Hello,

We sell dining furniture and need a tall wooden hutch cabinet. The lower half is a closed cupboard with at least three drawers, and the upper half shows crockery behind glass. We expect to sell 300 a year. The range is plain farmhouse furniture, and we like working parts to be seen.

Rooms have 2.5 m ceilings and 25 mm skirting boards. The cabinet may be 1.6 m wide and reach 520 mm from the wall. No part that we carry in may be longer than 1.6 m, and the whole may weigh 170 kg empty. Chairs stand close in front, so an open door may reach at most 100 mm beyond the closed front. Each doorway must open at least 330 mm wide.

A door should start to move under 20 N. It must not come off when lifted. It must take 250 N pressed down at its edge, a 100 N knock at its foot, and a shove to the end of its travel at 1 m/s.

Each shelf compartment holds 15 kg and may sag 3 mm. Upstairs we store 300 mm plates and 210 mm glasses, with the top shelf no higher than 2.0 m. Each drawer takes a 280 x 290 mm tray and 5 kg, opens at least 220 mm, survives a 100 N yank and must not fall out.

Children will pull on it: allow 300 N forward at 1.6 m height. Our fitter can drill the wall and brings 5 mm screws and plugs. Glass must be safety glass to EN 12150. Wood leaves the workshop at 12% moisture and dries to 7% in heated homes.

The maker is a small furniture workshop with some metalworking. Its mortiser takes pieces up to 1.25 m long, and it has no moulding dies or press tools.

Regards

---

**What the room and the users ask**

1. Three loads govern the ironwork and the fixings. The first is 250 N pressed down on a door's edge. The second is a 300 N pull at 1.6 m. The third is the lower case being lifted by its top, which I take as 1 kN, or 250 N on each of the four cleats under the top. That is 125 N a screw; the screws' hold and the cleats' glue are still to be tested.

2. A glazed door weighs about 6 kg. Its pane alone is 340 x 949 x 4 mm x 2.5 g/cm³ = 3.2 kg.

**Two cases, three bays**

3. A single tall case would be over 2 m long to carry, and the limit is 1.6 m. I make a lower case 950 high with its top, and a hutch of 1210 that stands on it. Two steel plates tie them at the back.

4. Each tier has three bays. In the lower case, three openings of 370 and four uprights of 60 make 1350. The drawers take the middle bay, and doors close the outer two.

**Doors that stay out of the room**

5. A hinged door 435 wide would swing far past the 100 mm allowed, so the doors slide. If they slid outward, the cabinet would need about 2.1 m of wall. They slide inward instead, over the middle bay, and travel 400. The price is that only one side of a tier opens at a time, and an open lower door covers the drawers.

6. A door sliding on a wooden groove needs about 6 x 9.81 x 0.35 = 21 N, which is already too much. I hang each door from two grooved acetal rollers on a round 16 mm steel bar. Axle friction is then about 6 x 9.81 x 0.2 x 4/8 = 6 N. The bar and straps stay in view, as the range likes.

**The path of a door's weight**

7. The roller runs over the middle of the door's 22 mm thickness, so the door hangs plumb. With 250 N at a lower door's edge, the nearer hanger takes 250 x 362/289 + 30 = 343 N. The other roller lifts by under 2, until the door's top meets the bar.
   - The strap is 26 x 3 steel. At its upper screw it sees 343 x 12.5 / 28.5 = 150 MPa, against a yield of 235.
   - The bar stands on five stand-offs at 300 pitch. An 8 mm neck sees 343 x 12.5 / 50.3 = 85 MPa if it carries the load alone.
   - The necks sit 2 below the bar's axis, so the rollers' flanges pass 1 above them.

8. The door's top is 2 below the bar and the roller's groove is 5 deep. A lifted door meets the bar with 3 of groove still engaged. To remove a door, the user undoes its two axle screws and tilts it out.

9. A plastic shoe under the door runs in a steel channel. It has 1 of play on each side and 8 below it, so it guides the foot and carries no weight.

**Ending the travel**

10. A 1 m/s shove brings ½ x 6 x 1² = 3 J. If the shoe alone stopped the door, the top would run on and load a hanger. A batten behind the top rail therefore meets a rubber buffer on the case as the shoe meets its own bumper. I estimate 1200 to 1350 N at the buffer, still to be tested. The stop block needs its glue as well as its two screws for that. At the open end, two bumpers, high and low, meet the other door.

**Drawers behind moving doors**

11. The doors run 10 in front of the case. Drawer fronts are set back 5, and each pull is a bail that drops flat. The pull's knuckle clears the door by 4.5, and the battens clear the case by 3.

12. Four drawers run on bought ball slides with 254 of travel, rated at 30 kg a pair, with end stops. Wooden runners would need separate stops and would droop when extended. The slides want a side space of 12.7 to 13.5, and the bay gives 13.1.

**Wood that dries by five points**

13. The solid sides shrink front to back by about 356 x 0.2% x 5 = 3.6. The plywood partitions and cupboard shelves do not, so they end 5 short of the back frame. The partition's rear tongue stays dry. The hutch shelves and the top are solid, with their grain across the cabinet, and shrink with the sides.

14. Lower-door planks sit in grooves with 2 to spare and are glued only at the middle of each end.

**Shelves and glass**

15. Hutch shelves are 15 thick and 336 deep. They run the full width, housed in the sides and in the uprights at front and rear. Over the widest bay, 436, they sag 5 x 150 x 436³ / (384 x 9000 x 94,500) = 0.2 along the edges. Midway between the front and rear uprights the board bends across its grain, and this sum doesn't cover that.

16. Tempered panes can't be trimmed and come within 2 of their size. Each has 5 of total play, filled with silicone, so silicone and not wood centres the glass.

**Holding it to the wall**

17. A cabinet this tall and shallow can't resist 300 N by its weight. Two slotted steel angles on the roof reach a wall 6 to 36 behind the back. Ignoring the weight, each takes 300 x 1600 / 2205 / 2 = 109 N. That gives 109 x 45 / 61 = 80 MPa across the slots. A pull in line with one angle puts all 218 N on it, and 161 MPa, against a yield of 235. The wall holes stand 45 above the roof, where a driver reaches them.

**Making**

- Frames, sides and top: mahogany, with acacia for the plank doors' frames, the hutch's rear corners and the centre frame's rails. Pieces are planed, tenoned and oiled. The long rails are 1280 over their tenons, too long for the mortiser, so they get tenons, grooves and drilled holes but no mortises. The longest mortised piece is 1210.
- Crown, door rails and shelf boards: run on the moulder, so each keeps one section along its length.
- Partitions, backs, cupboard shelves and drawer bottoms: plywood sawn from sheet.
- Straps and plates: laser-cut S235. The wall angles are also bent on the brake.
- Tracks and guides: stock bar and channel, welded and then powder coated.
- Rollers, axles and stand-offs: turned, which needs no dies.
- Plaques, the lower doors' grips: sand-cast iron with 5° of draft.
- Bought: slides, panes, screws, nails, nuts, washers, dowels, bumpers and silicone.

**Assembly**

1. Glue up the lower front frame. Add the partitions with their runners and slides, then the cupboard shelves.
2. Slide the side boards on one by one along the shelves' ends. Add the back frame, cleats and top.
3. Fit the stops, track and guide, then the drawers.
4. Build the hutch from its shelves outward: sides, front frame, back, crown, ironwork and centre pane.
5. Stack the cases and screw on the joining plates and wall angles.
6. Build the doors, with their battens, straps and shoes. Set the rollers on the tracks, drop each shoe into its channel, swing the door in and drive the axle screws. Anchor the angles to the wall.

**Check against the brief**

- Height under 2.5 m: met, 2160 at the crown and 2215 at the wall angles, which show above it.
- Width and longest carried part, 1.6 m: met, 1420.
- Reach from the wall, 520: met, 438 + 25 = 463.
- Mass, 170 kg: estimated at 150, to be weighed.
- Open door's reach, 100: met, it moves parallel to the front.
- Doorway, 330: met, 364 below and 371 above, measured at the buffers.
- Starting force, 20 N: about 6 N by sum, to be tested.
- Door can't be lifted off: met, 3 of groove stays engaged.
- Door loads: with 250 N at the edge, the steel sections worked above stay below yield; axle joints, welds, rollers, shoes and wood screws to be tested. The 100 N knock at the foot isn't worked out yet: the shoe, the channel and its screws need a sum before release, then a test.
- Shove at 1 m/s: to be tested.
- 15 kg a compartment, 3 mm sag: to be tested at the middle of the hutch shelves' depth. The cupboards' plywood shelves, held at both ends, sag about 5 x 150 x 429³ / (384 x 7000 x 98,700) = 0.2.
- Plates of 300 and glasses of 210: met, 336 deep (316 between the uprights) and at least 241 high.
- Top shelf, 2.0 m: met, 1789.
- Drawers: met for number (four, for three), tray (314 x 325 inside, for 280 x 290), load (5 kg, on slides rated for 30), travel (254, for 220) and end stops. The 100 N yank is to be tested on the pull and on those stops.
- 300 N pull: to be tested on the wall. The slots hold by their screws' grip; if that slips, the top can lean 11 with a 25 skirting, or 30 with none, before a slot's end catches it. Each angle must get one more screw in a round hole, drilled once it is set; that isn't in the model yet.
- Drying: met, 5 of room for 3.6.
- Safety glass: met, tempered panes to EN 12150.
- Workshop limits: met, 1210 on a mortiser that takes 1250, and no moulding dies or press tools.

Two more weak spots stay open. The hutch's middle bay has fixed glass and is reached from the sides; the buyer has still to say whether that suits. A lower door pushed while a drawer is out will strike the drawer, so the lower doors need a catch that holds them until the drawers are shut. The model has none so far.

design.py (build123d, millimetres) builds the pieces and their assembly, and ends with product, the parts list, where each made piece names the folder of its shop programs. Its other words: bodies: what moves as one, the first standing still; joins: how the copies of a body hold; joints: a tree, each at 0 in the pose drawn; stops: copies that meet at the end of a range; couples: gears, screws, belts and cables; order: each copy with the way it comes from, and how far; show: about six seconds of the product at work; carries: the load of its use; yearly: how many are made in a year; spec: the ratings, loads, sizes and flows of such a product. Part 1 of 2:

FILE: design.py
"""Buffet and hutch with barn-style sliding doors: solid wood on tenoned frames, with black iron fittings."""
from build123d import *


# Cases
WIDTH, DEPTH, CASE_H, FOOT = 1350, 400, 920, 28
TOP_T, TOP_SIDE, TOP_FRONT, TOP_R, TOP_STEP = 30, 25, 20, 5, 3
HUTCH_D, HUTCH_H = 380, 1210
BOARD, RAIL_H, HEAD_H, STILE_W, POST_D = 22, 62, 130, 60, 50
DEEP_STILE = 32  # stiles that carry the hutch's shelves
BAY, DIVIDER_H, DRAWERS = 370, 36, 4
SHELF_T, SHELF_PITCH = 15, 260
PARTITION_T, PARTITION_Z = 18, 54
BOARDS, SHELF_BOARDS = 3, 2  # edge-glued boards in a side or the top, and in a shelf
CROWN_H, CROWN_OUT = 70, 35
CROWN_FILLET, CROWN_BEAD, CROWN_BAND, CROWN_COVE, CROWN_CAP, CROWN_LIP = 7, 9, 6, 45, 12, 6

# Joints
FIT, SLIP, EASE = 0.2, 0.5, 1.5  # room for glue, room for a shelf in its housing, and its lead-in
PLAY, SHRINK = 2, 5  # room for a plank to move, and for the sides to dry out by 5 points of moisture
TENON_T, TENON_L, SHOULDER, MORTISE_D, RELIEF_D = 8, 25, 12, 26, 6
DOWEL_D, DOWEL_L, DOWEL_PITCH, CENTRE_DOWEL = 8, 40, 32, 13
STUB_L, STUB_SHOULDER, STUB_D, HEAD_SHOULDER = 15, 6, 16, 30  # tenons of the dividers and the head rail
PLY, GROOVE_D, PANEL_IN, SPLINE_IN, SPLINE_STOP = 6, 10, 9.5, 9, 10  # backs and loose tongues
HOUSING_D, TONGUE_L, TONGUE_STOP, NOTCH_R = 6, 12, 24, 4
CLEAT, BEARER = (300, 30, 18), (120, 30, 18)  # under the top, and under a partition

# Drawers
DRAWER_GAP, DRAWER_PLAY, DRAWER_SET = 2, 1, 5
DRAWER_D, FRONT_T, DRAWER_T, BACK_IN, BOTTOM_Z = 370, 20, 15, 10, 13
LOCK_LIP, LOCK_SLOT, LOCK_TONGUE, DADO_D = 6, 8, 6, 7  # locked corner joint
RUNNER_H = 45
SLIDE_T, SLIDE_L, SLIDE_H, DRAWER_TRAVEL = 12.7, 350, 35, 254  # side-mounted ball slide of three-quarter extension
SLIDE_GIVE = 0.8  # such a slide takes a side space of 12.7 +0.8/-0
SLIDE_INNER_H, SLIDE_WALL, SLIDE_LEG, SLIDE_BALL, SLIDE_RACE, SLIDE_PLAY = 24, 2, 10, 5, 13.5, 0.05  # its section
PULL_W, PULL_H, PULL_T, PULL_INSET = 152, 76, 2, 11
BAIL_W, BAIL_H, BAIL_R, BAIL_WIRE, BAIL_GAP = 84, 46, 11, 6, 1
KNUCKLE_L, KNUCKLE_T, KNUCKLE_R = 66, 1.5, 3.5

# Doors
DOOR_W, DOOR_X, DOOR_GAP, DOOR_RAIL_H, DOOR_R, DOOR_EDGE_R = 435, 420, 10, 58, 30, 8
LOWER_H, LOWER_Z, LOWER_STILE = 800, 68, 65
UPPER_H, UPPER_Z, UPPER_STILE = 1050, 48, 55
PLANK_W, PLANK_GAP = 140, 1.5
BUMPER_D, BUMPER_H, BUMPER_IN = 10, 5, 40  # self-adhesive rubber
GLASS_T, REBATE, REBATE_R, LIP, BEAD_PLAY = 4, 10, 3, 7, 1
GLASS_PLAY, BED = 2.5, 1  # silicone round and under a pane, which is supplied within 2 of its size (EN 12150)
PLAQUE_W, PLAQUE_H, PLAQUE_T, PLAQUE_R, PLAQUE_INSET, DRAFT = 140, 228, 6, 8, 17, 5
GRIP_W, GRIP_H, GRIP_T, GRIP_R, GRIP_SUNK, GRIP_INSET, GRIP_PLAY = 28, 76, 8, 3, 6, 7, 0.5
CUP_W, CUP_H, CUP_D, CUP_R = 16, 48, 6.5, 5

# Running gear
IRON, CORNER_R = 3, 4
TRACK_D, TRACK_L, CAP_D, CAP_L = 16, 1336, 19, 8
LIFT = 2  # 3 less than the depth of a roller's groove, so a door can't be lifted off
SPACERS_A_TRACK, SPACER_PITCH, SPACER_DROP, SPACER_SUNK = 5, 300, 2, 10  # below the track's axis, so that the rollers' flanges pass
SPACER_FLANGE, SPACER_D, SPACER_L, SPACER_NECK, SPACER_PLAY = 24, 12, 8.5, 8, 0.1
STUD, STUD_HOLE = (10, 1.5, 18, 35), 10.5  # M10 on a spacer: diameter, pitch, length of thread and of stud
STOP_W, STOP_H, STOP_T, STOP_PITCH, STOP_DOWN = 21, 42, 7, 20, 32  # end stop behind a door, 3 clear of it and so far below its top
BATTEN_H, BATTEN_PITCH, BUFFER_T = 30, 80, 6  # the screws miss the beads' pins, and the buffer gives as much as the shoe's bumper
STRAP_W, STRAP_H, STRAP_TOP, STRAP_HOLES = 26, 90, 13.5, (20, 40)
STRAP_IN = 8  # from the end of a door's top rail, so that the screws miss the joint
ROLLER_D, ROLLER_ROOT, ROLLER_W, ROLLER_GROOVE_R = 26, 16, 18, 8.5
AXLE_D, AXLE_PLAY, AXLE_AF, AXLE_HEAD = 8, 0.1, 13, 3
CHANNEL, CHANNEL_WALL, GUIDE_GAP = 20, 2, 2
SHOE = (DOOR_W - BUMPER_H, 14, 12)  # runs in the channel
END_W, BLOCK_H, END_PLATE_H, END_PLATE_PITCH = 30, 25, 54, 40
ANGLE, ANGLE_SCREW, PAIR = (50, 30, 20), 11, 30
PLATE_W, PLATE_END = 50, 10  # plates on the back
WALL_X, WALL_UP, WALL_HOLE, WALL_GAP, WALL_REACH, WALL_SLOT = 520, 45, 5.5, 6, 30, 4.6  # the wall may be 6 to 36 behind the back
CHAMFER = 0.4

# Fasteners: diameter, length
SMALL, GRIP_SCREW, FITTING, LONG, SLIDE_SCREW = (3, 16), (3, 20), (3.5, 20), (4, 35), (3.5, 13)  # countersunk wood screws, lengths
PAN_SCREW, STOP_SCREW = (4.2, 32), (3.5, 25)
AXLE_SCREW = (4, 12)  # ISO 7380 M4, length
CAP_SCREW, M5_HEAD, M5_HOLE = (5, 16), 11.2, 5.5  # ISO 10642 M5
THRUST_WASHER, TRACK_WASHER = (8.4, 16, 1.6), (10.5, 20, 2)  # nylon M8 and ISO 7089 M10: bore, outside, thickness
TRACK_NUT = (10, 16, 8.4)  # ISO 4032 M10: thread, across flats, height
AXLE_TAP, CAP_TAP = (4, 0.7, 11, 14), (5, 0.8, 10, 13)  # diameter, pitch, depth of thread and of hole
BEAD_PIN, CROWN_PIN = (1.6, 25), (1.8, 35)  # lost-head nails

# Worked out
LEFT, RIGHT = SIDES = (-1, 1)
X, Y, Z = Vector(1, 0, 0), Vector(0, 1, 0), Vector(0, 0, 1)
ON_FACE = (Align.CENTER, Align.MIN, Align.CENTER)
STANDING = (Align.CENTER, Align.MIN, Align.MIN)
ON_BASE = (Align.CENTER, Align.CENTER, Align.MIN)
MID, GROOVE_W, HOUSING_W, CHEEK = BOARD / 2, PLY + FIT, SHELF_T + SLIP, (BOARD - TENON_T + FIT) / 2
SPAN, POST_X, STILE_X, BAY_X = WIDTH - 2 * STILE_W, (WIDTH - STILE_W) / 2, (BAY + STILE_W) / 2, BAY + STILE_W
TOP_Z, TOP_BOARD = CASE_H + TOP_T, (DEPTH + TOP_FRONT) / BOARDS
RAIL_Z = (FOOT + RAIL_H / 2, CASE_H - RAIL_H / 2)
SILL, OPENING = FOOT + RAIL_H, CASE_H - FOOT - 2 * RAIL_H
OPENING_Z = SILL + OPENING / 2
PITCH = (OPENING + DIVIDER_H) / DRAWERS
DRAWER_Z = [SILL + k * PITCH for k in range(DRAWERS)]
SLIDE_ROOM = SLIDE_T + SLIDE_GIVE / 2
DRAWER_W, DRAWER_H, BOX_W = BAY - 2 * DRAWER_PLAY, PITCH - DIVIDER_H, BAY - 2 * SLIDE_ROOM
RUNNER_Z, RUNNER_T = [z + DRAWER_H / 2 for z in DRAWER_Z], (STILE_W - PARTITION_T) / 2
INSIDE, TONGUE_H = DEPTH - 2 * BOARD - SHRINK, OPENING - 2 * TONGUE_STOP
INSIDE_Y = BOARD + INSIDE / 2
FLOOR_Z = (SILL - SHELF_T / 2, OPENING_Z)
FLOOR_X, SHELF_END = STILE_X + PARTITION_T / 2 - HOUSING_D, WIDTH / 2 - BOARD + HOUSING_D
BUFFET_BOARD, HUTCH_BOARD = (DEPTH - 2 * POST_D) / BOARDS, (HUTCH_D - 2 * BOARD) / BOARDS
SHELF_BOARD = (HUTCH_D - 2 * BOARD) / SHELF_BOARDS
CENTRE_H, UPRIGHT_H = HUTCH_H - RAIL_H - HEAD_H, HUTCH_H - 2 * RAIL_H
CENTRE_Z = RAIL_H + CENTRE_H / 2
SHELF_Z = [CENTRE_Z + k * SHELF_PITCH for k in (-1, 0, 1)]
LEVEL_Z = [RAIL_H - SHELF_T / 2, *SHELF_Z, HUTCH_H - SHELF_T / 2]
LIGHT_W, PANEL_W = DOOR_W - 2 * UPPER_STILE, DOOR_W - 2 * LOWER_STILE
DOOR_LIGHT, CENTRE_LIGHT, PANEL_H = (h - 2 * DOOR_RAIL_H for h in (UPPER_H, CENTRE_H, LOWER_H))
CENTRE_X, SIDE_PLANK = (LIGHT_W + UPPER_STILE) / 2, (PANEL_W - PLANK_W) / 2
PLANK_T, PLANK_TONGUE, BEAD_T = LIP + TENON_T - FIT, GROOVE_D - PLAY, BOARD - LIP - BED - GLASS_T
BACK_Y, SLIDE_Y = DRAWER_D - BACK_IN - DRAWER_T, INSIDE_Y - DRAWER_SET
TRACK_Y, TRACK_UP, GUIDE_DOWN = DOOR_GAP + MID, LIFT + TRACK_D / 2, GUIDE_GAP + CHANNEL / 2
AXLE_UP, BLOCK_X = TRACK_UP + (TRACK_D + ROLLER_ROOT) / 2, DOOR_X + BUMPER_H + (SHOE[0] + END_W) / 2
BUFFET_TRACK, BUFFET_GUIDE = LOWER_Z + LOWER_H + TRACK_UP, LOWER_Z - GUIDE_DOWN
HUTCH_TRACK, HUTCH_GUIDE = UPPER_Z + UPPER_H + TRACK_UP, UPPER_Z - GUIDE_DOWN
BUFFET_STOP, HUTCH_STOP = LOWER_Z + LOWER_H - STOP_DOWN, UPPER_Z + UPPER_H - STOP_DOWN
STOP_X, BATTEN_L = (SPAN + STOP_W) / 2, SPAN - 2 * (DOOR_X + BUFFER_T)
SPACER_X = [(k - SPACERS_A_TRACK // 2) * SPACER_PITCH for k in range(SPACERS_A_TRACK)]
SPACER_OUT = TRACK_Y - TRACK_D / 2 + SPACER_SUNK
STILE_DOWELS = [s * DOWEL_PITCH / 2 for s in SIDES]
BUFFET_DOWELS, HUTCH_DOWELS = [s * STILE_X + x for s in SIDES for x in STILE_DOWELS], [s * (CENTRE_X + CENTRE_DOWEL) for s in SIDES]
PLATE_PITCH = RAIL_H + TOP_T
DOOR_TRAVEL = 2 * DOOR_X - DOOR_W - BUMPER_H

# Places of screws, each in the frame of the piece that they hold
PULL_SCREWS = [(i * (PULL_W / 2 - PULL_INSET), k * (PULL_H / 2 - PULL_INSET)) for i in SIDES for k in SIDES]
PLAQUE_SCREWS = [(i * (PLAQUE_W / 2 - PLAQUE_INSET), k * (PLAQUE_H / 2 - PLAQUE_INSET)) for i in SIDES for k in SIDES]
GRIP_SCREWS = [(0, k * (GRIP_H / 2 - GRIP_INSET)) for k in SIDES]
STRAP_SCREWS = [(0, -AXLE_UP - down) for down in STRAP_HOLES]
END_SCREWS = [(0, k * END_PLATE_PITCH / 2) for k in SIDES]
STOP_SCREWS = [(0, k * STOP_PITCH / 2) for k in SIDES]
BATTEN_SCREWS = [(k * BATTEN_PITCH, 0) for k in (-1, 0, 1)]
ANGLE_SCREWS = [(i * PAIR / 2, -CHANNEL / 2 - ANGLE_SCREW) for i in SIDES]
PLATE_SCREWS = [(i * PAIR / 2, 0) for i in SIDES]
JOINING_SCREWS = [(x, k * PLATE_PITCH / 2) for x, _ in PLATE_SCREWS for k in SIDES]
WALL_SCREWS = [(x, WALL_GAP + MID, IRON) for x, _ in PLATE_SCREWS]
RUNNER_SCREWS, SLIDE_SCREWS, CLEAT_SCREWS, SHOE_SCREWS = (-110, 110), (-144, 144), (-100, 100), (-125, 0, 125)
SHORT_PINS, LONG_PINS = (-100, 100), (-390, -130, 130, 390)
RETURN_PINS = (-80, 80)  # close together, because the side moves across its grain


def facing(out, places):
    """Locations whose z looks out of a face."""
    return [Plane(place, z_dir=out).location for place in places]


def front(places, x=0, z=0, y=0):
    """A pattern of (x, z) places, laid on a front face."""
    return facing(-Y, [(x + u, y, z + v) for u, v in places])


def pilots(locations, screw, through):
    with Locations(*locations):
        Hole(round(0.7 * screw[0], 1) / 2, screw[1] - through + 1)


def countersinks(locations, screw, sunk=0):
    with Locations(*locations):
        CounterSinkHole((screw[0] + 0.5) / 2, screw[0] + sunk, counter_sink_angle=90)


def tapped(locations, d, pitch, thread, depth):
    with Locations(*locations):
        Hole(d / 2, thread)
        Hole((d - pitch) / 2, depth)


def trench(size, *centres):
    """Grooves, housings and rebates: boxes taken away."""
    with Locations(*centres):
        Box(*size, mode=Mode.SUBTRACT)


def slots(out, run, places, length, width, depth):
    """Round-ended slots, routed into the face that looks toward out."""
    with BuildSketch(*[Plane(place, run, out) for place in places]) as slot:
        SlotCenterToCenter(length, width)
    extrude(slot.sketch, depth, dir=-out, mode=Mode.SUBTRACT)


def recess(out, place, width, height, radius, depth):
    with BuildSketch(Plane(place, X, out)) as outline:
        RectangleRounded(width, height, radius)
    extrude(outline.sketch, depth, dir=-out, mode=Mode.SUBTRACT)


def mortises(out, run, places, width, shoulder=SHOULDER, depth=MORTISE_D):
    slots(out, run, [(x, MID, z) for x, z in places], width - 2 * shoulder, TENON_T, depth)


def dowel_holes(out, places):
    with Locations(*facing(out, [(x, MID, z) for x, z in places])):
        Hole(DOWEL_D / 2, DOWEL_L / 2 + 1)


def tenoned(length, width, shoulder=SHOULDER, tenon=TENON_L):
    """A rail with a tenon at each end, relieved at its root for the cutter; its show face is y = 0."""
    Box(length, BOARD, width, align=ON_FACE)
    with BuildSketch(Plane.XZ.offset(-MID)) as outline:
        Rectangle(length + 2 * tenon, width - 2 * shoulder)
        with GridLocations(length + RELIEF_D, width - 2 * shoulder, 2, 2):
            Circle(RELIEF_D / 2, mode=Mode.SUBTRACT)
    extrude(outline.sketch, (TENON_T - FIT) / 2, both=True)


def back_stile(height, thick=BOARD):
    """Grooved for the panels; its stub tenons are glued into the rails' grooves with them, and a dowel in each sets its place along the rail."""
    Box(STILE_W, thick, height, align=ON_FACE)
    with Locations((0, MID, 0)):
        Box(STILE_W, PLY, height + 2 * PANEL_IN)
    trench((2 * GROOVE_D, GROOVE_W, 2 * height), *[(s * STILE_W / 2, MID, 0) for s in SIDES])
    for k in SIDES:
        dowel_holes(k * Z, [(0, k * (height / 2 + GROOVE_D))])


def plate(width, height, thick, radius=CORNER_R, z=0):
    """An iron plate that lies on the face y = 0."""
    with BuildSketch(Plane.XZ) as outline:
        with Locations((0, z)):
            RectangleRounded(width, height, radius)
    extrude(outline.sketch, thick)


def turned(*profile):
    """A solid of revolution from (radius, z) corners."""
    with BuildSketch(Plane.XZ) as half:
        Polygon(*profile, align=None)
    revolve(half.sketch, Axis.Z)


def corner_pilots(side, guide, stop):
    pilots(front(END_SCREWS, side * (BLOCK_X - POST_X), guide), FITTING, IRON)
    pilots(front(STOP_SCREWS, side * (STOP_X - POST_X), stop), STOP_SCREW, STOP_T)


def partition_housing():
    recess(Y, (0, BOARD, 0), PARTITION_T + SLIP, TONGUE_H + 4 * NOTCH_R, NOTCH_R, TONGUE_L)


def shelf_housings(middle):
    trench((2 * STILE_W, 2 * (DEEP_STILE - BOARD), HOUSING_W), *[(0, DEEP_STILE, z - middle) for z in SHELF_Z])


# ---------------------------------------------------------------- Buffet
def make_post(side, rear=False):
    inner = -side * STILE_W / 2
    with BuildPart() as post:
        Box(STILE_W, POST_D, CASE_H, align=STANDING)
        mortises(-side * X, Z, [(inner, z) for z in RAIL_Z], RAIL_H)
        slots(Y, Z, [(-inner - side * SPLINE_IN, POST_D, CASE_H)], 2 * (CASE_H - FOOT - SPLINE_STOP), GROOVE_W, GROOVE_D)
        if rear:
            trench((2 * GROOVE_D, GROOVE_W, OPENING + RAIL_H), (inner, MID, OPENING_Z))
        else:
            corner_pilots(side, BUFFET_GUIDE, BUFFET_STOP)
    return post.part


def make_top_rail(height=RAIL_H, shoulder=SHOULDER, dowels=BUFFET_DOWELS, track=BUFFET_TRACK - CASE_H):
    with BuildPart() as rail:
        tenoned(SPAN, height, shoulder)
        dowel_holes(-Z, [(x, -height / 2) for x in dowels])
        with Locations(*front([(x, height / 2 + track - SPACER_DROP) for x in SPACER_X])):
            Hole(STUD_HOLE / 2)
    return rail.part


def make_bottom_rail(dowels=BUFFET_DOWELS, guide=BUFFET_GUIDE - FOOT):
    with BuildPart() as rail:
        tenoned(SPAN, RAIL_H)
        dowel_holes(Z, [(x, RAIL_H / 2) for x in dowels])
        pilots(front(ANGLE_SCREWS, z=guide - RAIL_H / 2), FITTING, IRON)
    return rail.part


def make_rear_rail():
    with BuildPart() as rail:
        tenoned(SPAN, RAIL_H)
        trench((WIDTH, GROOVE_W, 2 * GROOVE_D), (0, MID, RAIL_H / 2))
        dowel_holes(Z, [(s * STILE_X, RAIL_H / 2 - GROOVE_D) for s in SIDES])
        pilots([at for s in SIDES for at in front(PLATE_SCREWS, s * BAY_X)], FITTING, IRON)
        pilots(facing(-Z, [(s * WALL_X + x, MID, -RAIL_H / 2) for s in SIDES for x, _ in PLATE_SCREWS]), PAN_SCREW, IRON)
    return rail.part


def make_inner_stile():
    with BuildPart() as stile:
        Box(STILE_W, BOARD, OPENING, align=ON_FACE)
        partition_housing()
        mortises(-X, Z, [(-STILE_W / 2, z - DIVIDER_H / 2 - OPENING_Z) for z in DRAWER_Z[1:]], DIVIDER_H, STUB_SHOULDER, STUB_D)
        for k in SIDES:
            dowel_holes(k * Z, [(x, k * OPENING / 2) for x in STILE_DOWELS])
    return stile.part


def make_rear_stile():
    with BuildPart() as stile:
        back_stile(OPENING)
        partition_housing()
    return stile.part


def make_divider():
    with BuildPart() as divider:
        tenoned(BAY, DIVIDER_H, STUB_SHOULDER, STUB_L)
    return divider.part


def make_side_board(width=BUFFET_BOARD, height=CASE_H - FOOT, levels=tuple(z - FOOT for z in FLOOR_Z)):
    with BuildPart() as board:
        Box(BOARD, width, height, align=(Align.MAX, Align.CENTER, Align.MIN))
        trench((GROOVE_W, 2 * GROOVE_D, 2 * height), *[(-SPLINE_IN, s * width / 2, 0) for s in SIDES])
        trench((2 * HOUSING_D, width, HOUSING_W), *[(-BOARD, 0, z) for z in levels])
    return board.part


def make_spline(length=CASE_H - FOOT - SPLINE_STOP):
    with BuildPart() as spline:
        Box(PLY, 2 * PANEL_IN, length, align=(Align.CENTER, Align.CENTER, Align.MAX))
    return spline.part


def make_back_panel(height=OPENING):
    with BuildPart() as panel:
        Box(BAY + 2 * PANEL_IN, PLY, height + 2 * PANEL_IN)
    return panel.part


def make_partition():
    """Glued into the front stile; its rear tongue is dry and its rear corner lies on a bearer, so that the sides can shrink and swell."""
    with BuildPart() as partition:
        with BuildSketch(Plane.YZ) as outline:
            with Locations((0, PARTITION_Z)):
                Rectangle(INSIDE, CASE_H - PARTITION_Z, align=(Align.CENTER, Align.MIN))
            with Locations((0, OPENING_Z)):
                Rectangle(INSIDE + 2 * TONGUE_L, TONGUE_H)
            fillet(outline.vertices().sort_by_distance((0, OPENING_Z))[:4], NOTCH_R)
        extrude(amount=PARTITION_T / 2, both=True)
        trench((2 * HOUSING_D, DEPTH, HOUSING_W), *[(PARTITION_T / 2, 0, z) for z in FLOOR_Z])
        countersinks(facing(X, [(PARTITION_T / 2, y, z) for z in RUNNER_Z for y in RUNNER_SCREWS]), LONG)
    return partition.part


def make_runner():
    """Carries a drawer's slide, flush with the edge of the stile."""
    with BuildPart() as runner:
        Box(RUNNER_T, INSIDE, RUNNER_H, align=(Align.MAX, Align.CENTER, Align.CENTER))
        pilots(facing(X, [(0, y, 0) for y in RUNNER_SCREWS]), LONG, PARTITION_T)
        pilots(facing(-X, [(-RUNNER_T, y, 0) for y in SLIDE_SCREWS]), SLIDE_SCREW, SLIDE_WALL)
    return runner.part


def make_bearer():
    with BuildPart() as bearer:
        Box(*BEARER, align=(Align.CENTER, Align.MIN, Align.MAX))
    return bearer.part

def make_cupboard_shelf():
    with BuildPart() as shelf:
        with BuildSketch():
            Rectangle(SHELF_END - FLOOR_X, INSIDE, align=(Align.MIN, Align.CENTER))
            with Locations(*[(SPAN / 2 - FLOOR_X, s * INSIDE / 2) for s in SIDES]), Locations((STILE_W / 2 - PLAY, 0)):
                RectangleRounded(STILE_W, 2 * (POST_D - BOARD + PLAY), NOTCH_R, mode=Mode.SUBTRACT)
        extrude(amount=SHELF_T / 2, both=True)
    return shelf.part


def make_cleat():
    with BuildPart() as cleat:
        Box(*CLEAT, align=ON_BASE)
        countersinks(facing(-Z, [(x, 0, 0) for x in CLEAT_SCREWS]), LONG)
    return cleat.part


def make_top_board(k):
    """The top's front (0), middle (1) or rear (2) board."""
    cleat_y = {0: TOP_FRONT + BOARD + CLEAT[1] / 2, 2: TOP_BOARD - BOARD - CLEAT[1] / 2}
    with BuildPart() as board:
        Box(WIDTH + 2 * TOP_SIDE, TOP_BOARD, TOP_T - TOP_STEP, align=STANDING)
        nose = board.edges().filter_by(Axis.X).group_by(Axis.Y)[0] if k == 0 else []
        fillet([*board.edges().filter_by(Axis.Y), *nose], TOP_R)
        extrude(board.faces().sort_by(Axis.Z)[-1], TOP_STEP)
        if k in cleat_y:
            pilots(facing(-Z, [(s * BAY_X + x, cleat_y[k], 0) for s in SIDES for x in CLEAT_SCREWS]), LONG, CLEAT[2])
    return board.part


# ---------------------------------------------------------------- Drawers
def make_drawer_front():
    """Its lips reach over the slides."""
    with BuildPart() as face:
        with Locations((0, 0, DRAWER_H / 2)):
            Box(DRAWER_W, FRONT_T, DRAWER_H - 2 * DRAWER_GAP, align=ON_FACE)
        trench((BAY, 2 * HOUSING_D, GROOVE_W), (0, FRONT_T, BOTTOM_Z))
        trench((2 * (SLIDE_ROOM + DRAWER_T), LOCK_SLOT, 2 * PITCH), *[(s * BAY / 2, LOCK_LIP + LOCK_SLOT / 2, 0) for s in SIDES])
        trench((2 * (SLIDE_ROOM + DRAWER_T - DADO_D + FIT), 2 * LOCK_TONGUE, 2 * PITCH), *[(s * BAY / 2, FRONT_T, 0) for s in SIDES])
        pilots(front(PULL_SCREWS, z=DRAWER_H / 2), SMALL, PULL_T)
    return face.part


def make_drawer_side(side):
    inner = -side * DRAWER_T / 2
    with BuildPart() as board:
        with Locations((0, LOCK_LIP, DRAWER_GAP)):
            Box(DRAWER_T, DRAWER_D - LOCK_LIP, DRAWER_H - 2 * DRAWER_GAP, align=STANDING)
        trench((2 * HOUSING_D, 2 * DEPTH, GROOVE_W), (inner, 0, BOTTOM_Z))
        trench((2 * DADO_D, LOCK_TONGUE + FIT, 2 * PITCH), *[(inner, y - LOCK_TONGUE / 2, 0) for y in (FRONT_T, BACK_Y + DRAWER_T)])
        pilots(facing(side * X, [(-inner, SLIDE_Y + y, DRAWER_H / 2) for y in SLIDE_SCREWS]), SLIDE_SCREW, SLIDE_WALL)
    return board.part


def make_drawer_back():
    with BuildPart() as back:
        with Locations((0, 0, DRAWER_GAP)):
            Box(BOX_W - 2 * (DRAWER_T - DADO_D + FIT), DRAWER_T, DRAWER_H - 2 * DRAWER_GAP, align=STANDING)
        trench((2 * DRAWER_T, 2 * (DRAWER_T - LOCK_TONGUE), 2 * PITCH), *[(s * BOX_W / 2, 0, 0) for s in SIDES])
        trench((BAY, 2 * HOUSING_D, GROOVE_W), (0, 0, BOTTOM_Z))
    return back.part


def make_drawer_bottom():
    with BuildPart() as bottom:
        Box(BOX_W - 2 * (DRAWER_T - HOUSING_D + FIT), BACK_Y - FRONT_T + 2 * (HOUSING_D - FIT), PLY)
    return bottom.part


def make_pull_plate():
    with BuildPart() as pull:
        plate(PULL_W, PULL_H, PULL_T, PULL_T)
        countersinks(front(PULL_SCREWS, y=-PULL_T), SMALL)
    return pull.part


def make_knuckle():
    with BuildPart() as knuckle:
        with BuildSketch(Plane.YZ):
            for radius, mode in ((KNUCKLE_R + KNUCKLE_T, Mode.ADD), (KNUCKLE_R, Mode.SUBTRACT)):
                with Locations((KNUCKLE_R, 0)):
                    SlotCenterToCenter(2 * KNUCKLE_R, 2 * radius, mode=mode)
            split(bisect_by=Plane.YZ.offset(KNUCKLE_R), keep=Keep.BOTTOM)
        extrude(amount=KNUCKLE_L / 2, both=True)
    return knuckle.part


def make_bail():
    """Falls flat when it is let go, so that the doors pass over it."""
    with BuildPart() as bail:
        with BuildLine(Plane.XZ):
            half = [(BAIL_GAP / 2, 0), (BAIL_W / 2, 0), (BAIL_W / 2, -BAIL_H)]
            FilletPolyline(*half, *[(-x, z) for x, z in reversed(half)], radius=BAIL_R)
        with BuildSketch(Plane.YZ.offset(BAIL_GAP / 2)):
            Circle(BAIL_WIRE / 2)
        sweep()
    return bail.part


# ---------------------------------------------------------------- Hutch
def make_corner_stile(side):
    inner = -side * STILE_W / 2
    with BuildPart() as stile:
        Box(STILE_W, BOARD, HUTCH_H, align=STANDING)
        trench((GROOVE_W, 2 * GROOVE_D, 2 * HUTCH_H), (-inner - side * SPLINE_IN, BOARD, 0))
        mortises(-side * X, Z, [(inner, RAIL_H / 2)], RAIL_H)
        mortises(-side * X, Z, [(inner, HUTCH_H - HEAD_H / 2)], HEAD_H, HEAD_SHOULDER)
        corner_pilots(side, HUTCH_GUIDE, HUTCH_STOP)
    return stile.part


def make_rear_corner():
    with BuildPart() as stile:
        Box(STILE_W, BOARD, HUTCH_H, align=ON_FACE)
        trench((GROOVE_W, 2 * GROOVE_D, HUTCH_H), (STILE_W / 2 - SPLINE_IN, BOARD, 0))
        trench((2 * GROOVE_D, GROOVE_W, UPRIGHT_H + RAIL_H), (-STILE_W / 2, MID, 0))
        mortises(-X, Z, [(-STILE_W / 2, k * (HUTCH_H - RAIL_H) / 2) for k in SIDES], RAIL_H)
    return stile.part


def make_head_rail():
    return make_top_rail(HEAD_H, HEAD_SHOULDER, HUTCH_DOWELS, HUTCH_TRACK - HUTCH_H)


def make_sill_rail():
    return make_bottom_rail(HUTCH_DOWELS, HUTCH_GUIDE)


def make_hutch_board():
    return make_side_board(HUTCH_BOARD, HUTCH_H, LEVEL_Z)


def make_upright():
    with BuildPart() as upright:
        back_stile(UPRIGHT_H, DEEP_STILE)
        shelf_housings(HUTCH_H / 2)
    return upright.part


def make_shelf_board():
    """Its outer edge is eased, to lead it into the housings."""
    with BuildPart() as board:
        Box(2 * SHELF_END, SHELF_BOARD, SHELF_T, align=ON_FACE)
        chamfer(board.edges().filter_by(Axis.X).group_by(Axis.Y)[0], EASE)
    return board.part


def make_centre_stile():
    with BuildPart() as stile:
        Box(UPPER_STILE, DEEP_STILE, CENTRE_H, align=ON_FACE)
        mortises(-X, Z, [(-UPPER_STILE / 2, k * (CENTRE_H - DOOR_RAIL_H) / 2) for k in SIDES], DOOR_RAIL_H)
        recess(-Y, (-UPPER_STILE / 2, 0, 0), 2 * REBATE, CENTRE_LIGHT + 2 * SHOULDER, REBATE_R, BOARD - LIP)
        shelf_housings(CENTRE_Z)
        for k in SIDES:
            dowel_holes(k * Z, [(CENTRE_DOWEL, k * CENTRE_H / 2)])
    return stile.part


def make_centre_rail():
    with BuildPart() as rail:
        tenoned(LIGHT_W, DOOR_RAIL_H)
        trench((DOOR_W, 2 * (BOARD - LIP), 2 * REBATE), (0, 0, DOOR_RAIL_H / 2))
    return rail.part


def make_crown(length=WIDTH, mitred=SIDES):
    bead, cap = CROWN_FILLET + CROWN_BEAD, CROWN_H - CROWN_CAP
    with BuildPart() as crown:
        with BuildSketch(Plane.YZ) as section:
            with BuildLine():
                Polyline((CROWN_LIP - CROWN_OUT, cap), (-CROWN_OUT, cap), (-CROWN_OUT, CROWN_H), (0, CROWN_H), (0, 0), (-CROWN_FILLET, 0), (-CROWN_FILLET, CROWN_FILLET))
                RadiusArc((-CROWN_FILLET, CROWN_FILLET), (-bead, bead), CROWN_BEAD)
                Line((-bead, bead), (-bead, bead + CROWN_BAND))
                RadiusArc((-bead, bead + CROWN_BAND), (CROWN_LIP - CROWN_OUT, cap), -CROWN_COVE)
            make_face()
            fillet(section.vertices().group_by(Axis.X)[0], CORNER_R)
        extrude(amount=length / 2 + CROWN_H, both=True)
        for s in SIDES:
            split(bisect_by=Plane(s * length / 2 * X, z_dir=-s * X - (Y if s in mitred else Vector())))
    return crown.part


def make_crown_return(side):
    return make_crown(HUTCH_D, [-side])


# ---------------------------------------------------------------- Doors
def door_stile(height, width):
    """A right-hand stile: rounded outside, mortised inside."""
    with BuildPart() as stile:
        Box(width, BOARD, height, align=ON_FACE)
        fillet(stile.edges().filter_by(Axis.Y).group_by(Axis.X)[-1], DOOR_R)
        fillet(stile.faces().sort_by(Axis.Y)[0].edges().sort_by(Axis.X)[1:], DOOR_EDGE_R)
        mortises(-X, Z, [(-width / 2, k * (height - DOOR_RAIL_H) / 2) for k in SIDES], DOOR_RAIL_H)
    return stile.part


def make_glazed_stile(grip=False):
    with BuildPart() as stile:
        add(door_stile(UPPER_H, UPPER_STILE))
        recess(Y, (-UPPER_STILE / 2, BOARD, 0), 2 * REBATE, DOOR_LIGHT + 2 * SHOULDER, REBATE_R, BOARD - LIP)
        if grip:
            recess(-Y, (0, 0, 0), GRIP_W + 2 * GRIP_PLAY, GRIP_H + 2 * GRIP_PLAY, GRIP_R, GRIP_SUNK)
            pilots(front(GRIP_SCREWS, y=GRIP_SUNK), GRIP_SCREW, GRIP_T)
    return stile.part


def make_plank_stile():
    """A fine groove carries the seam at each end of the planks across it."""
    with BuildPart() as stile:
        add(door_stile(LOWER_H, LOWER_STILE))
        trench((2 * GROOVE_D, TENON_T, LOWER_H - DOOR_RAIL_H), (-LOWER_STILE / 2, MID, 0))
        trench((DOOR_W, 2 * PLANK_GAP, PLANK_GAP), *[(0, 0, k * (PANEL_H - PLANK_GAP) / 2) for k in SIDES])
    return stile.part


def make_door_rail(glazed, top):
    length, out = LIGHT_W if glazed else PANEL_W, 1 if top else -1
    with BuildPart() as rail:
        tenoned(length, DOOR_RAIL_H)
        fillet(rail.faces().sort_by(Axis.Y)[0].edges().sort_by(Axis.Z)[-1 if top else 0], DOOR_EDGE_R)
        if glazed:
            trench((DOOR_W, 2 * (BOARD - LIP), 2 * REBATE), (0, BOARD, -out * DOOR_RAIL_H / 2))
        else:
            trench((DOOR_W, TENON_T, 2 * GROOVE_D), (0, MID, -out * DOOR_RAIL_H / 2))
        if top:
            pilots([at for s in SIDES for at in front(STRAP_SCREWS, s * (length / 2 - STRAP_IN), DOOR_RAIL_H / 2 + AXLE_UP)], FITTING, IRON)
            pilots(facing(Y, [(x, BOARD, DOOR_RAIL_H / 2 - STOP_DOWN) for x, _ in BATTEN_SCREWS]), STOP_SCREW, STOP_T)
        else:
            pilots(facing(-Z, [(x, MID, -DOOR_RAIL_H / 2) for x in SHOE_SCREWS]), LONG, SHOE[2])
    return rail.part


def make_side_plank():
    """Flush with the frame; its edges move freely in the frame's groove and behind the middle plank."""
    with BuildPart() as plank:
        Box(SIDE_PLANK - PLANK_GAP, PLANK_T, PANEL_H - 2 * PLANK_GAP, align=ON_FACE)
        with Locations((0, LIP, 0)):
            Box(SIDE_PLANK + 2 * PLANK_TONGUE, PLANK_T - LIP, PANEL_H + 2 * PLANK_TONGUE, align=ON_FACE)
    return plank.part


def make_middle_plank():
    with BuildPart() as plank:
        Box(PLANK_W, LIP, PANEL_H - 2 * PLANK_GAP, align=ON_FACE)
        with Locations((0, LIP, 0)):
            Box(PLANK_W - 2 * GROOVE_D, PLANK_T - LIP, PANEL_H + 2 * PLANK_TONGUE, align=ON_FACE)
        pilots(front(PLAQUE_SCREWS), SMALL, PLAQUE_T)
    return plank.part


def make_bead(length=LIGHT_W + 2 * (REBATE - BEAD_PLAY)):
    with BuildPart() as bead:
        Box(length, BEAD_T, REBATE, align=STANDING)
    return bead.part


def make_pane(light):
    with BuildPart() as pane:
        Box(LIGHT_W + 2 * (REBATE - GLASS_PLAY), GLASS_T, light + 2 * (REBATE - GLASS_PLAY), align=ON_FACE)
    return pane.part


def make_bedding(light):
    """Silicone, gunned into the rebate; the pane is pressed into it."""
    with BuildPart() as bedding:
        with BuildSketch(Plane.XZ):
            RectangleRounded(LIGHT_W + 2 * REBATE, light + 2 * REBATE, REBATE_R)
            Rectangle(LIGHT_W, light, mode=Mode.SUBTRACT)
        extrude(amount=-BED - GLASS_T)
        add(Pos(0, BED, 0) * make_pane(light), mode=Mode.SUBTRACT)
    return bedding.part


def make_plaque(drilled=True):
    """Cast iron; it is also the grip of a lower door."""
    with BuildPart() as plaque:
        with BuildSketch(Plane.XZ):
            RectangleRounded(PLAQUE_W, PLAQUE_H, PLAQUE_R)
        extrude(amount=PLAQUE_T, taper=DRAFT)
        fillet(plaque.faces().sort_by(Axis.Y)[0].edges(), PLAQUE_T / 4)
        if drilled:
            countersinks(front(PLAQUE_SCREWS, y=-PLAQUE_T), SMALL)
    return plaque.part


def make_finger_pull():
    with BuildPart() as pull:
        plate(GRIP_W, GRIP_H, GRIP_T, GRIP_R)
        recess(-Y, (0, -GRIP_T, 0), CUP_W, CUP_H, CUP_R, CUP_D)
        countersinks(front(GRIP_SCREWS, y=-GRIP_T), GRIP_SCREW)
    return pull.part


def make_shoe():
    with BuildPart() as shoe:
        Box(*SHOE, align=ON_BASE)
        countersinks(facing(-Z, [(x, 0, 0) for x in SHOE_SCREWS]), LONG)
    return shoe.part


# ---------------------------------------------------------------- Running gear
def make_track():
    """Its spacers are set into its back, and welded at their sides and underneath."""
    with BuildPart() as track:
        Cylinder(TRACK_D / 2, TRACK_L, rotation=(0, 90, 0))
        with Locations(*facing(Y, [(x, TRACK_D / 2, -SPACER_DROP) for x in SPACER_X])):
            Hole((SPACER_NECK + SPACER_PLAY) / 2, SPACER_SUNK)
        for s in SIDES:
            tapped(facing(s * X, [s * TRACK_L / 2 * X]), *CAP_TAP)
    return track.part


def make_spacer():
    """Its stud goes through the rail, and a nut inside draws its flange against the wood."""
    d, pitch, _, length = STUD
    with BuildPart() as spacer:
        Cylinder(d / 2, length, align=ON_BASE)
        chamfer(spacer.edges().sort_by(Axis.Z)[-1], pitch * 2 / 3)
        for across, out in ((SPACER_FLANGE, IRON), (SPACER_D, SPACER_L), (SPACER_NECK, SPACER_OUT)):
            Cylinder(across / 2, out, align=(Align.CENTER, Align.CENTER, Align.MAX))
    return spacer.part


def make_stop_block():
    """Glued and screwed to the case's front, flush with the edge of the opening."""
    with BuildPart() as block:
        Box(STOP_W, STOP_T, STOP_H, align=(Align.CENTER, Align.MAX, Align.CENTER))
        countersinks(front(STOP_SCREWS, y=-STOP_T), STOP_SCREW)
    return block.part


def make_stop_batten():
    """Glued and screwed to the back of a door's top rail, so that the closing blow goes into the door's frame and not through a hanger."""
    with BuildPart() as batten:
        Box(BATTEN_L, STOP_T, BATTEN_H, align=(Align.CENTER, Align.MAX, Align.CENTER))
        countersinks(front(BATTEN_SCREWS, y=-STOP_T), STOP_SCREW)
    return batten.part


def make_buffer():
    """Rubber strip on the edge of a stop block. The batten meets it as the shoe meets its bumper, so the door stops square."""
    with BuildPart() as buffer:
        Box(BUFFER_T, STOP_T, BATTEN_H, align=(Align.CENTER, Align.MAX, Align.CENTER))
    return buffer.part


def make_track_cap():
    with BuildPart() as cap:
        Cylinder(CAP_D / 2, CAP_L, align=ON_BASE)
        chamfer(cap.edges().sort_by(Axis.Z)[-1], 2 * CHAMFER)
        with Locations((0, 0, CAP_L)):
            CounterSinkHole(M5_HOLE / 2, M5_HEAD / 2, counter_sink_angle=90)
    return cap.part


def make_strap():
    with BuildPart() as strap:
        plate(STRAP_W, STRAP_H, IRON, z=STRAP_TOP - STRAP_H / 2)
        with Locations(*front([(0, 0)])):
            Hole((AXLE_SCREW[0] + 0.2) / 2)
        countersinks(front(STRAP_SCREWS, y=-IRON), FITTING)
    return strap.part

def make_roller():
    with BuildPart() as roller:
        Cylinder(ROLLER_D / 2, ROLLER_W)
        Torus(ROLLER_ROOT / 2 + ROLLER_GROOVE_R, ROLLER_GROOVE_R, mode=Mode.SUBTRACT)
        Hole(AXLE_D / 2)
    return roller.part


def make_axle():
    """The screw draws its end against the strap, so the roller stays free. With its two axle screws out, a door tilts forward and lifts away."""
    with BuildPart() as axle:
        with BuildSketch():
            RegularPolygon(AXLE_AF / 2, 6, major_radius=False)
        extrude(amount=-AXLE_HEAD)
        Cylinder((AXLE_D - AXLE_PLAY) / 2, BOARD, align=ON_BASE)
        chamfer(axle.edges().sort_by(Axis.Z)[-1], CHAMFER)
        tapped([Pos(0, 0, BOARD)], *AXLE_TAP)
    return axle.part


def make_channel():
    """Open upward: it keeps the doors' feet from swinging out, and carries no weight."""
    with BuildPart() as channel:
        Box(2 * BLOCK_X - END_W, CHANNEL, CHANNEL)
        trench((WIDTH, CHANNEL - 2 * CHANNEL_WALL, CHANNEL), (0, 0, CHANNEL_WALL))
    return channel.part


def make_end_block():
    with BuildPart() as block:
        Box(END_W, TRACK_Y + BLOCK_H / 2 - IRON, BLOCK_H, align=(Align.CENTER, Align.MAX, Align.CENTER))
    return block.part


def make_end_plate():
    with BuildPart() as end:
        plate(END_W, END_PLATE_H, IRON)
        countersinks(front(END_SCREWS, y=-IRON), FITTING)
    return end.part


def make_middle_bracket():
    length, out, down = ANGLE
    with BuildPart() as bracket:
        Box(*ANGLE, align=(Align.CENTER, Align.MAX, Align.MAX))
        trench(ANGLE, (0, -IRON - out / 2, -IRON - down / 2))
        countersinks(front(ANGLE_SCREWS, z=CHANNEL / 2, y=-IRON), FITTING)
    return bracket.part


def make_joining_plate():
    with BuildPart() as tie:
        plate(PLATE_W, PLATE_PITCH + 2 * PLATE_END, IRON)
        countersinks(front(JOINING_SCREWS, y=-IRON), FITTING)
    return tie.part


def make_wall_plate():
    """The cabinet stands on its feet, and this angle on its roof keeps it from being pulled over. The slots let it reach over a skirting board;
    the fitter brings a 5 mm screw and a plug that suit the wall."""
    foot, high = WALL_GAP + MID + WALL_REACH + PLATE_END, WALL_UP + PLATE_END
    with BuildPart() as tie:
        with BuildSketch(Plane.YZ) as section:
            Polygon((0, 0), (foot, 0), (foot, IRON), (IRON, IRON), (IRON, high), (0, high), align=None)
            for corner, radius in ((0, 2 * IRON), (IRON, IRON)):
                fillet(section.vertices().sort_by_distance((corner, corner))[0], radius)
        extrude(amount=PLATE_W / 2, both=True)
        fillet(tie.edges().filter_by(Axis.Z).group_by(Axis.Y)[-1] + tie.edges().filter_by(Axis.Y).group_by(Axis.Z)[-1], CORNER_R)
        slots(Z, Y, [(x, y + WALL_REACH / 2, z) for x, y, z in WALL_SCREWS], WALL_REACH, WALL_SLOT, IRON)
        with Locations(*front([(0, WALL_UP)])):
            Hole(WALL_HOLE / 2)
    return tie.part


# ---------------------------------------------------------------- Bought parts
def make_sunk_screw(d, length, head=None):
    """A wood screw, or with its head's size an ISO 10642 screw."""
    r, top, point = d / 2, (head or 2 * d) / 2, 0.1 * d if head else 1.2 * d
    with BuildPart() as screw:
        turned((0, 0), (0, -length), (0.8 * r if head else 0.1 * r, -length), (r, point - length), (r, r - top), (top, 0))
        with BuildSketch():
            if head:
                RegularPolygon(0.3 * d, 6, major_radius=False)
            else:
                Rectangle(d, d / 5)
                Rectangle(d / 5, d)
        extrude(amount=-d / 3, mode=Mode.SUBTRACT)
    return screw.part


def make_button_screw(d, length):
    with BuildPart() as screw:
        Cylinder(0.95 * d, 0.55 * d, align=ON_BASE)
        fillet(screw.edges().sort_by(Axis.Z)[-1], 0.45 * d)
        Cylinder(d / 2, length, align=(Align.CENTER, Align.CENTER, Align.MAX))
        with BuildSketch(Plane.XY.offset(0.55 * d)):
            RegularPolygon(5 * d / 16, 6, major_radius=False)
        extrude(amount=-d / 3, mode=Mode.SUBTRACT)
    return screw.part


def make_pan_screw(d, length):
    r, head = d / 2, 0.95 * d
    with BuildPart() as screw:
        turned((0, -length), (0.2 * r, -length), (r, 0.8 * d - length), (r, 0), (head, 0), (head, r), (0.65 * head, 0.83 * d), (0, 0.83 * d))
        with BuildSketch(Plane.XY.offset(0.83 * d)):
            Rectangle(d, d / 5)
            Rectangle(d / 5, d)
        extrude(amount=-d / 3, mode=Mode.SUBTRACT)
    return screw.part


def make_slide(outer):
    """A member of a right-hand slide as fitted, with the runner's face at x = 0. The outer one has the rows of balls; the stops and the release lever are inside"""
    back, way, height = (0, -1, SLIDE_H) if outer else (-SLIDE_ROOM, 1, SLIDE_INNER_H)
    with BuildPart() as member:
        with BuildSketch(Plane.XZ):
            with Locations((back + way * SLIDE_LEG / 2, 0)):
                Rectangle(SLIDE_LEG, height)
                with Locations((way * SLIDE_WALL, 0)):
                    Rectangle(SLIDE_LEG, height - 2 * SLIDE_WALL, mode=Mode.SUBTRACT)
            with Locations(*[(-SLIDE_ROOM / 2, k * SLIDE_RACE) for k in SIDES]):
                Circle(SLIDE_BALL / 2 + (0 if outer else SLIDE_PLAY), mode=Mode.ADD if outer else Mode.SUBTRACT)
        extrude(amount=SLIDE_L / 2, both=True)
        with Locations(*slide_screws(outer)):
            CounterSinkHole((SLIDE_SCREW[0] + 0.5) / 2, SLIDE_SCREW[0], SLIDE_WALL, 90)
    return member.part


def slide_screws(outer):
    return facing(-X if outer else X, [(-SLIDE_WALL if outer else SLIDE_WALL - SLIDE_ROOM, y, 0) for y in SLIDE_SCREWS])


def make_dowel():
    with BuildPart() as dowel:
        Cylinder((DOWEL_D - FIT / 2) / 2, DOWEL_L)
        chamfer(dowel.edges().filter_by(GeomType.CIRCLE), EASE / 2)
    return dowel.part


def make_bumper():
    with BuildPart() as bumper:
        turned((0, 0), (0, -BUMPER_H), (0.42 * BUMPER_D, -BUMPER_H), (BUMPER_D / 2, 0))
    return bumper.part


def make_pin(d, length):
    with BuildPart() as pin:
        turned((0, 0), (0, -length), (d / 2, 2 * d - length), (d / 2, 0))
    return pin.part


def make_washer(bore, outside, thick):
    with BuildPart() as washer:
        Cylinder(outside / 2, thick, align=ON_BASE)
        Hole(bore / 2)
    return washer.part


def make_nut(d, flats, height):
    with BuildPart() as nut:
        with BuildSketch():
            RegularPolygon(flats / 2, 6, major_radius=False)
        extrude(amount=height)
        Hole(d / 2)
    return nut.part


# ---------------------------------------------------------------- Places
SAME = Location()
TURN = {RIGHT: SAME, LEFT: Rot(0, 0, 180)}  # a right-hand piece, turned about the upright
FLIP = {RIGHT: SAME, LEFT: Rot(0, 180, 0)}  # or end for end, with its show face still in front
TOWARD = Rot(90, 0, 0)  # a turned piece, its z toward the viewer
REAR = Pos(0, DEPTH, 0) * TURN[LEFT]
HUTCH, HUTCH_REAR = Pos(0, DEPTH - HUTCH_D, TOP_Z), Pos(0, 0, TOP_Z) * REAR
PARTITIONS = [Pos(s * STILE_X, INSIDE_Y, 0) * TURN[s] for s in SIDES]
RUNNERS = [at * Pos(-PARTITION_T / 2, 0, z) for at in PARTITIONS for z in RUNNER_Z]
SLIDES = [Pos(s * BAY / 2, INSIDE_Y, z) * FLIP[s] for z in RUNNER_Z for s in SIDES]
CLEATS = [at * Pos(s * BAY_X, BOARD + CLEAT[1] / 2, CASE_H - CLEAT[2]) for at in (SAME, REAR) for s in SIDES]
BOXES = [Pos(0, DRAWER_SET, z) for z in DRAWER_Z]
PULLS = [at * Pos(0, 0, DRAWER_H / 2) for at in BOXES]
BAILS = [at * Pos(0, -PULL_T - KNUCKLE_R, BAIL_H / 2) for at in PULLS]
LOWER = [Pos(s * DOOR_X, -DOOR_GAP - BOARD, LOWER_Z + LOWER_H / 2) for s in SIDES]
UPPER = [HUTCH * Pos(s * DOOR_X, -DOOR_GAP - BOARD, UPPER_Z + UPPER_H / 2) for s in SIDES]
DOORS = [(at, LOWER_H, PANEL_W) for at in LOWER] + [(at, UPPER_H, LIGHT_W) for at in UPPER]
HANGERS = [at * Pos(s * (rail / 2 - STRAP_IN), 0, h / 2 + AXLE_UP) for at, h, rail in DOORS for s in SIDES]
SHOES = [at * Pos(0, MID, -h / 2 - SHOE[2]) for at, h, _ in DOORS]
BATTENS = [at * Pos(0, BOARD, h / 2 - STOP_DOWN) * TURN[LEFT] for at, h, _ in DOORS]
MEETING = [at * Pos(DOOR_W / 2, (BOARD + DOOR_EDGE_R) / 2, k * (h / 2 - BUMPER_IN)) for at, h, _ in DOORS[::2] for k in SIDES]
GRIPS = [at * Pos(s * CENTRE_X, GRIP_SUNK, 0) for at, s in zip(UPPER, SIDES)]
LIGHTS = [*[(at, DOOR_LIGHT) for at in UPPER], (HUTCH * Pos(0, BOARD, CENTRE_Z) * TURN[LEFT], CENTRE_LIGHT)]
SHORT_BEADS = [at * FLIP[s] * Pos(0, BOARD - BEAD_T, -h / 2 - REBATE) for at, h in LIGHTS for s in SIDES]
LONG_BEADS = [at * Rot(0, -90 * s, 0) * Pos(0, BOARD - BEAD_T, -LIGHT_W / 2 - REBATE) for at, _ in LIGHTS for s in SIDES]
CROWN = HUTCH * Pos(0, 0, HUTCH_H - CROWN_H)
RETURNS = [CROWN * Pos(s * WIDTH / 2, HUTCH_D / 2, 0) * Rot(0, 0, 90 * s) for s in SIDES]
TRACKS = [Pos(0, 0, BUFFET_TRACK), HUTCH * Pos(0, 0, HUTCH_TRACK)]
SPACERS = [at * Pos(x, 0, -SPACER_DROP) * Rot(-90, 0, 0) for at in TRACKS for x in SPACER_X]
STOP_BLOCKS = [at * Pos(s * STOP_X, 0, z) * FLIP[s] for at, z in ((SAME, BUFFET_STOP), (HUTCH, HUTCH_STOP)) for s in SIDES]
CAPS = [at * Pos(s * TRACK_L / 2, -TRACK_Y, 0) * Rot(0, 90 * s, 0) for at in TRACKS for s in SIDES]
GUIDES = [Pos(0, 0, BUFFET_GUIDE), HUTCH * Pos(0, 0, HUTCH_GUIDE)]
ENDS = [at * Pos(s * BLOCK_X, 0, 0) for at in GUIDES for s in SIDES]
TIES = [REAR * Pos(s * BAY_X, 0, CASE_H + TOP_T / 2) for s in SIDES]
WALL_TIES = [HUTCH_REAR * Pos(s * WALL_X, -WALL_GAP, HUTCH_H) for s in SIDES]
DOWELS = [Pos(x, MID, OPENING_Z + k * OPENING / 2) for k in SIDES for x in BUFFET_DOWELS] + [HUTCH * Pos(x, MID, CENTRE_Z + k * CENTRE_H / 2) for k in SIDES for x in HUTCH_DOWELS]
DOWELS += [Pos(s * STILE_X, DEPTH - MID, z + k * (h / 2 + GROOVE_D)) for z, h in ((OPENING_Z, OPENING), (TOP_Z + HUTCH_H / 2, UPRIGHT_H)) for k in SIDES for s in SIDES]


def each(piece, places, within=(SAME,)):
    """Copies of a piece at each of the places, or at a pattern within each."""
    return [place * inner * piece for place in places for inner in within]


if __name__ == "__main__":
    small, fitting, long, short, stop_screw = (make_sunk_screw(*size) for size in (SMALL, FITTING, LONG, SLIDE_SCREW, STOP_SCREW))
    bead_pin, crown_pin = make_pin(*BEAD_PIN), make_pin(*CROWN_PIN)
    pin_y, pin_z = -CROWN_FILLET - CROWN_BEAD, CROWN_FILLET + CROWN_BEAD + CROWN_BAND / 2
    assembly = Compound(children=[
        Pos(-POST_X, 0, 0) * make_post(LEFT),  # Front post left-1
        Pos(POST_X, 0, 0) * make_post(RIGHT),  # Front post right-1
        REAR * Pos(POST_X, 0, 0) * make_post(RIGHT, rear=True),  # Rear post left-1
        REAR * Pos(-POST_X, 0, 0) * make_post(LEFT, rear=True),  # Rear post right-1
        Pos(0, 0, RAIL_Z[0]) * make_bottom_rail(),  # Bottom rail-1
        Pos(0, 0, RAIL_Z[1]) * make_top_rail(),  # Top rail-1
        *each(make_inner_stile(), [Pos(s * STILE_X, 0, OPENING_Z) * FLIP[s] for s in SIDES]),  # Inner stile
        *each(make_divider(), [Pos(0, 0, z - DIVIDER_H / 2) for z in DRAWER_Z[1:]]),  # Divider
        *each(make_dowel(), DOWELS),  # Dowel
        *each(make_rear_rail(), [REAR * Pos(0, 0, OPENING_Z) * FLIP[-s] * Pos(0, 0, -(OPENING + RAIL_H) / 2) for s in SIDES]),  # Rear rail
        *each(make_rear_stile(), [REAR * Pos(-s * STILE_X, 0, OPENING_Z) for s in SIDES]),  # Rear stile
        *each(make_back_panel(), [Pos(k * BAY_X, DEPTH - MID, OPENING_Z) for k in (-1, 0, 1)]),  # Back panel
        *each(make_side_board(), [Pos(s * WIDTH / 2, POST_D + (k + 0.5) * BUFFET_BOARD, FOOT) * TURN[s] for s in SIDES for k in range(BOARDS)]),  # Side board
        *each(make_spline(), [Pos(s * (WIDTH / 2 - SPLINE_IN), POST_D + k * BUFFET_BOARD, CASE_H) for s in SIDES for k in range(BOARDS + 1)]),  # Spline
        *each(make_partition(), PARTITIONS),  # Partition
        *each(make_runner(), RUNNERS),  # Runner
        *each(long, RUNNERS, facing(X, [(PARTITION_T, y, 0) for y in RUNNER_SCREWS])),  # Runner screw
        *each(make_bearer(), [REAR * Pos(-s * STILE_X, BOARD, PARTITION_Z) for s in SIDES]),  # Bearer
        *each(make_cupboard_shelf(), [Pos(s * FLOOR_X, INSIDE_Y, z) * TURN[s] for s in SIDES for z in FLOOR_Z]),  # Cupboard shelf
        *each(make_cleat(), CLEATS),  # Cleat
        *each(long, CLEATS, facing(-Z, [(x, 0, 0) for x in CLEAT_SCREWS])),  # Cleat screw
        Pos(0, -TOP_FRONT, CASE_H) * make_top_board(0),  # Top front board-1
        Pos(0, TOP_BOARD - TOP_FRONT, CASE_H) * make_top_board(1),  # Top middle board-1
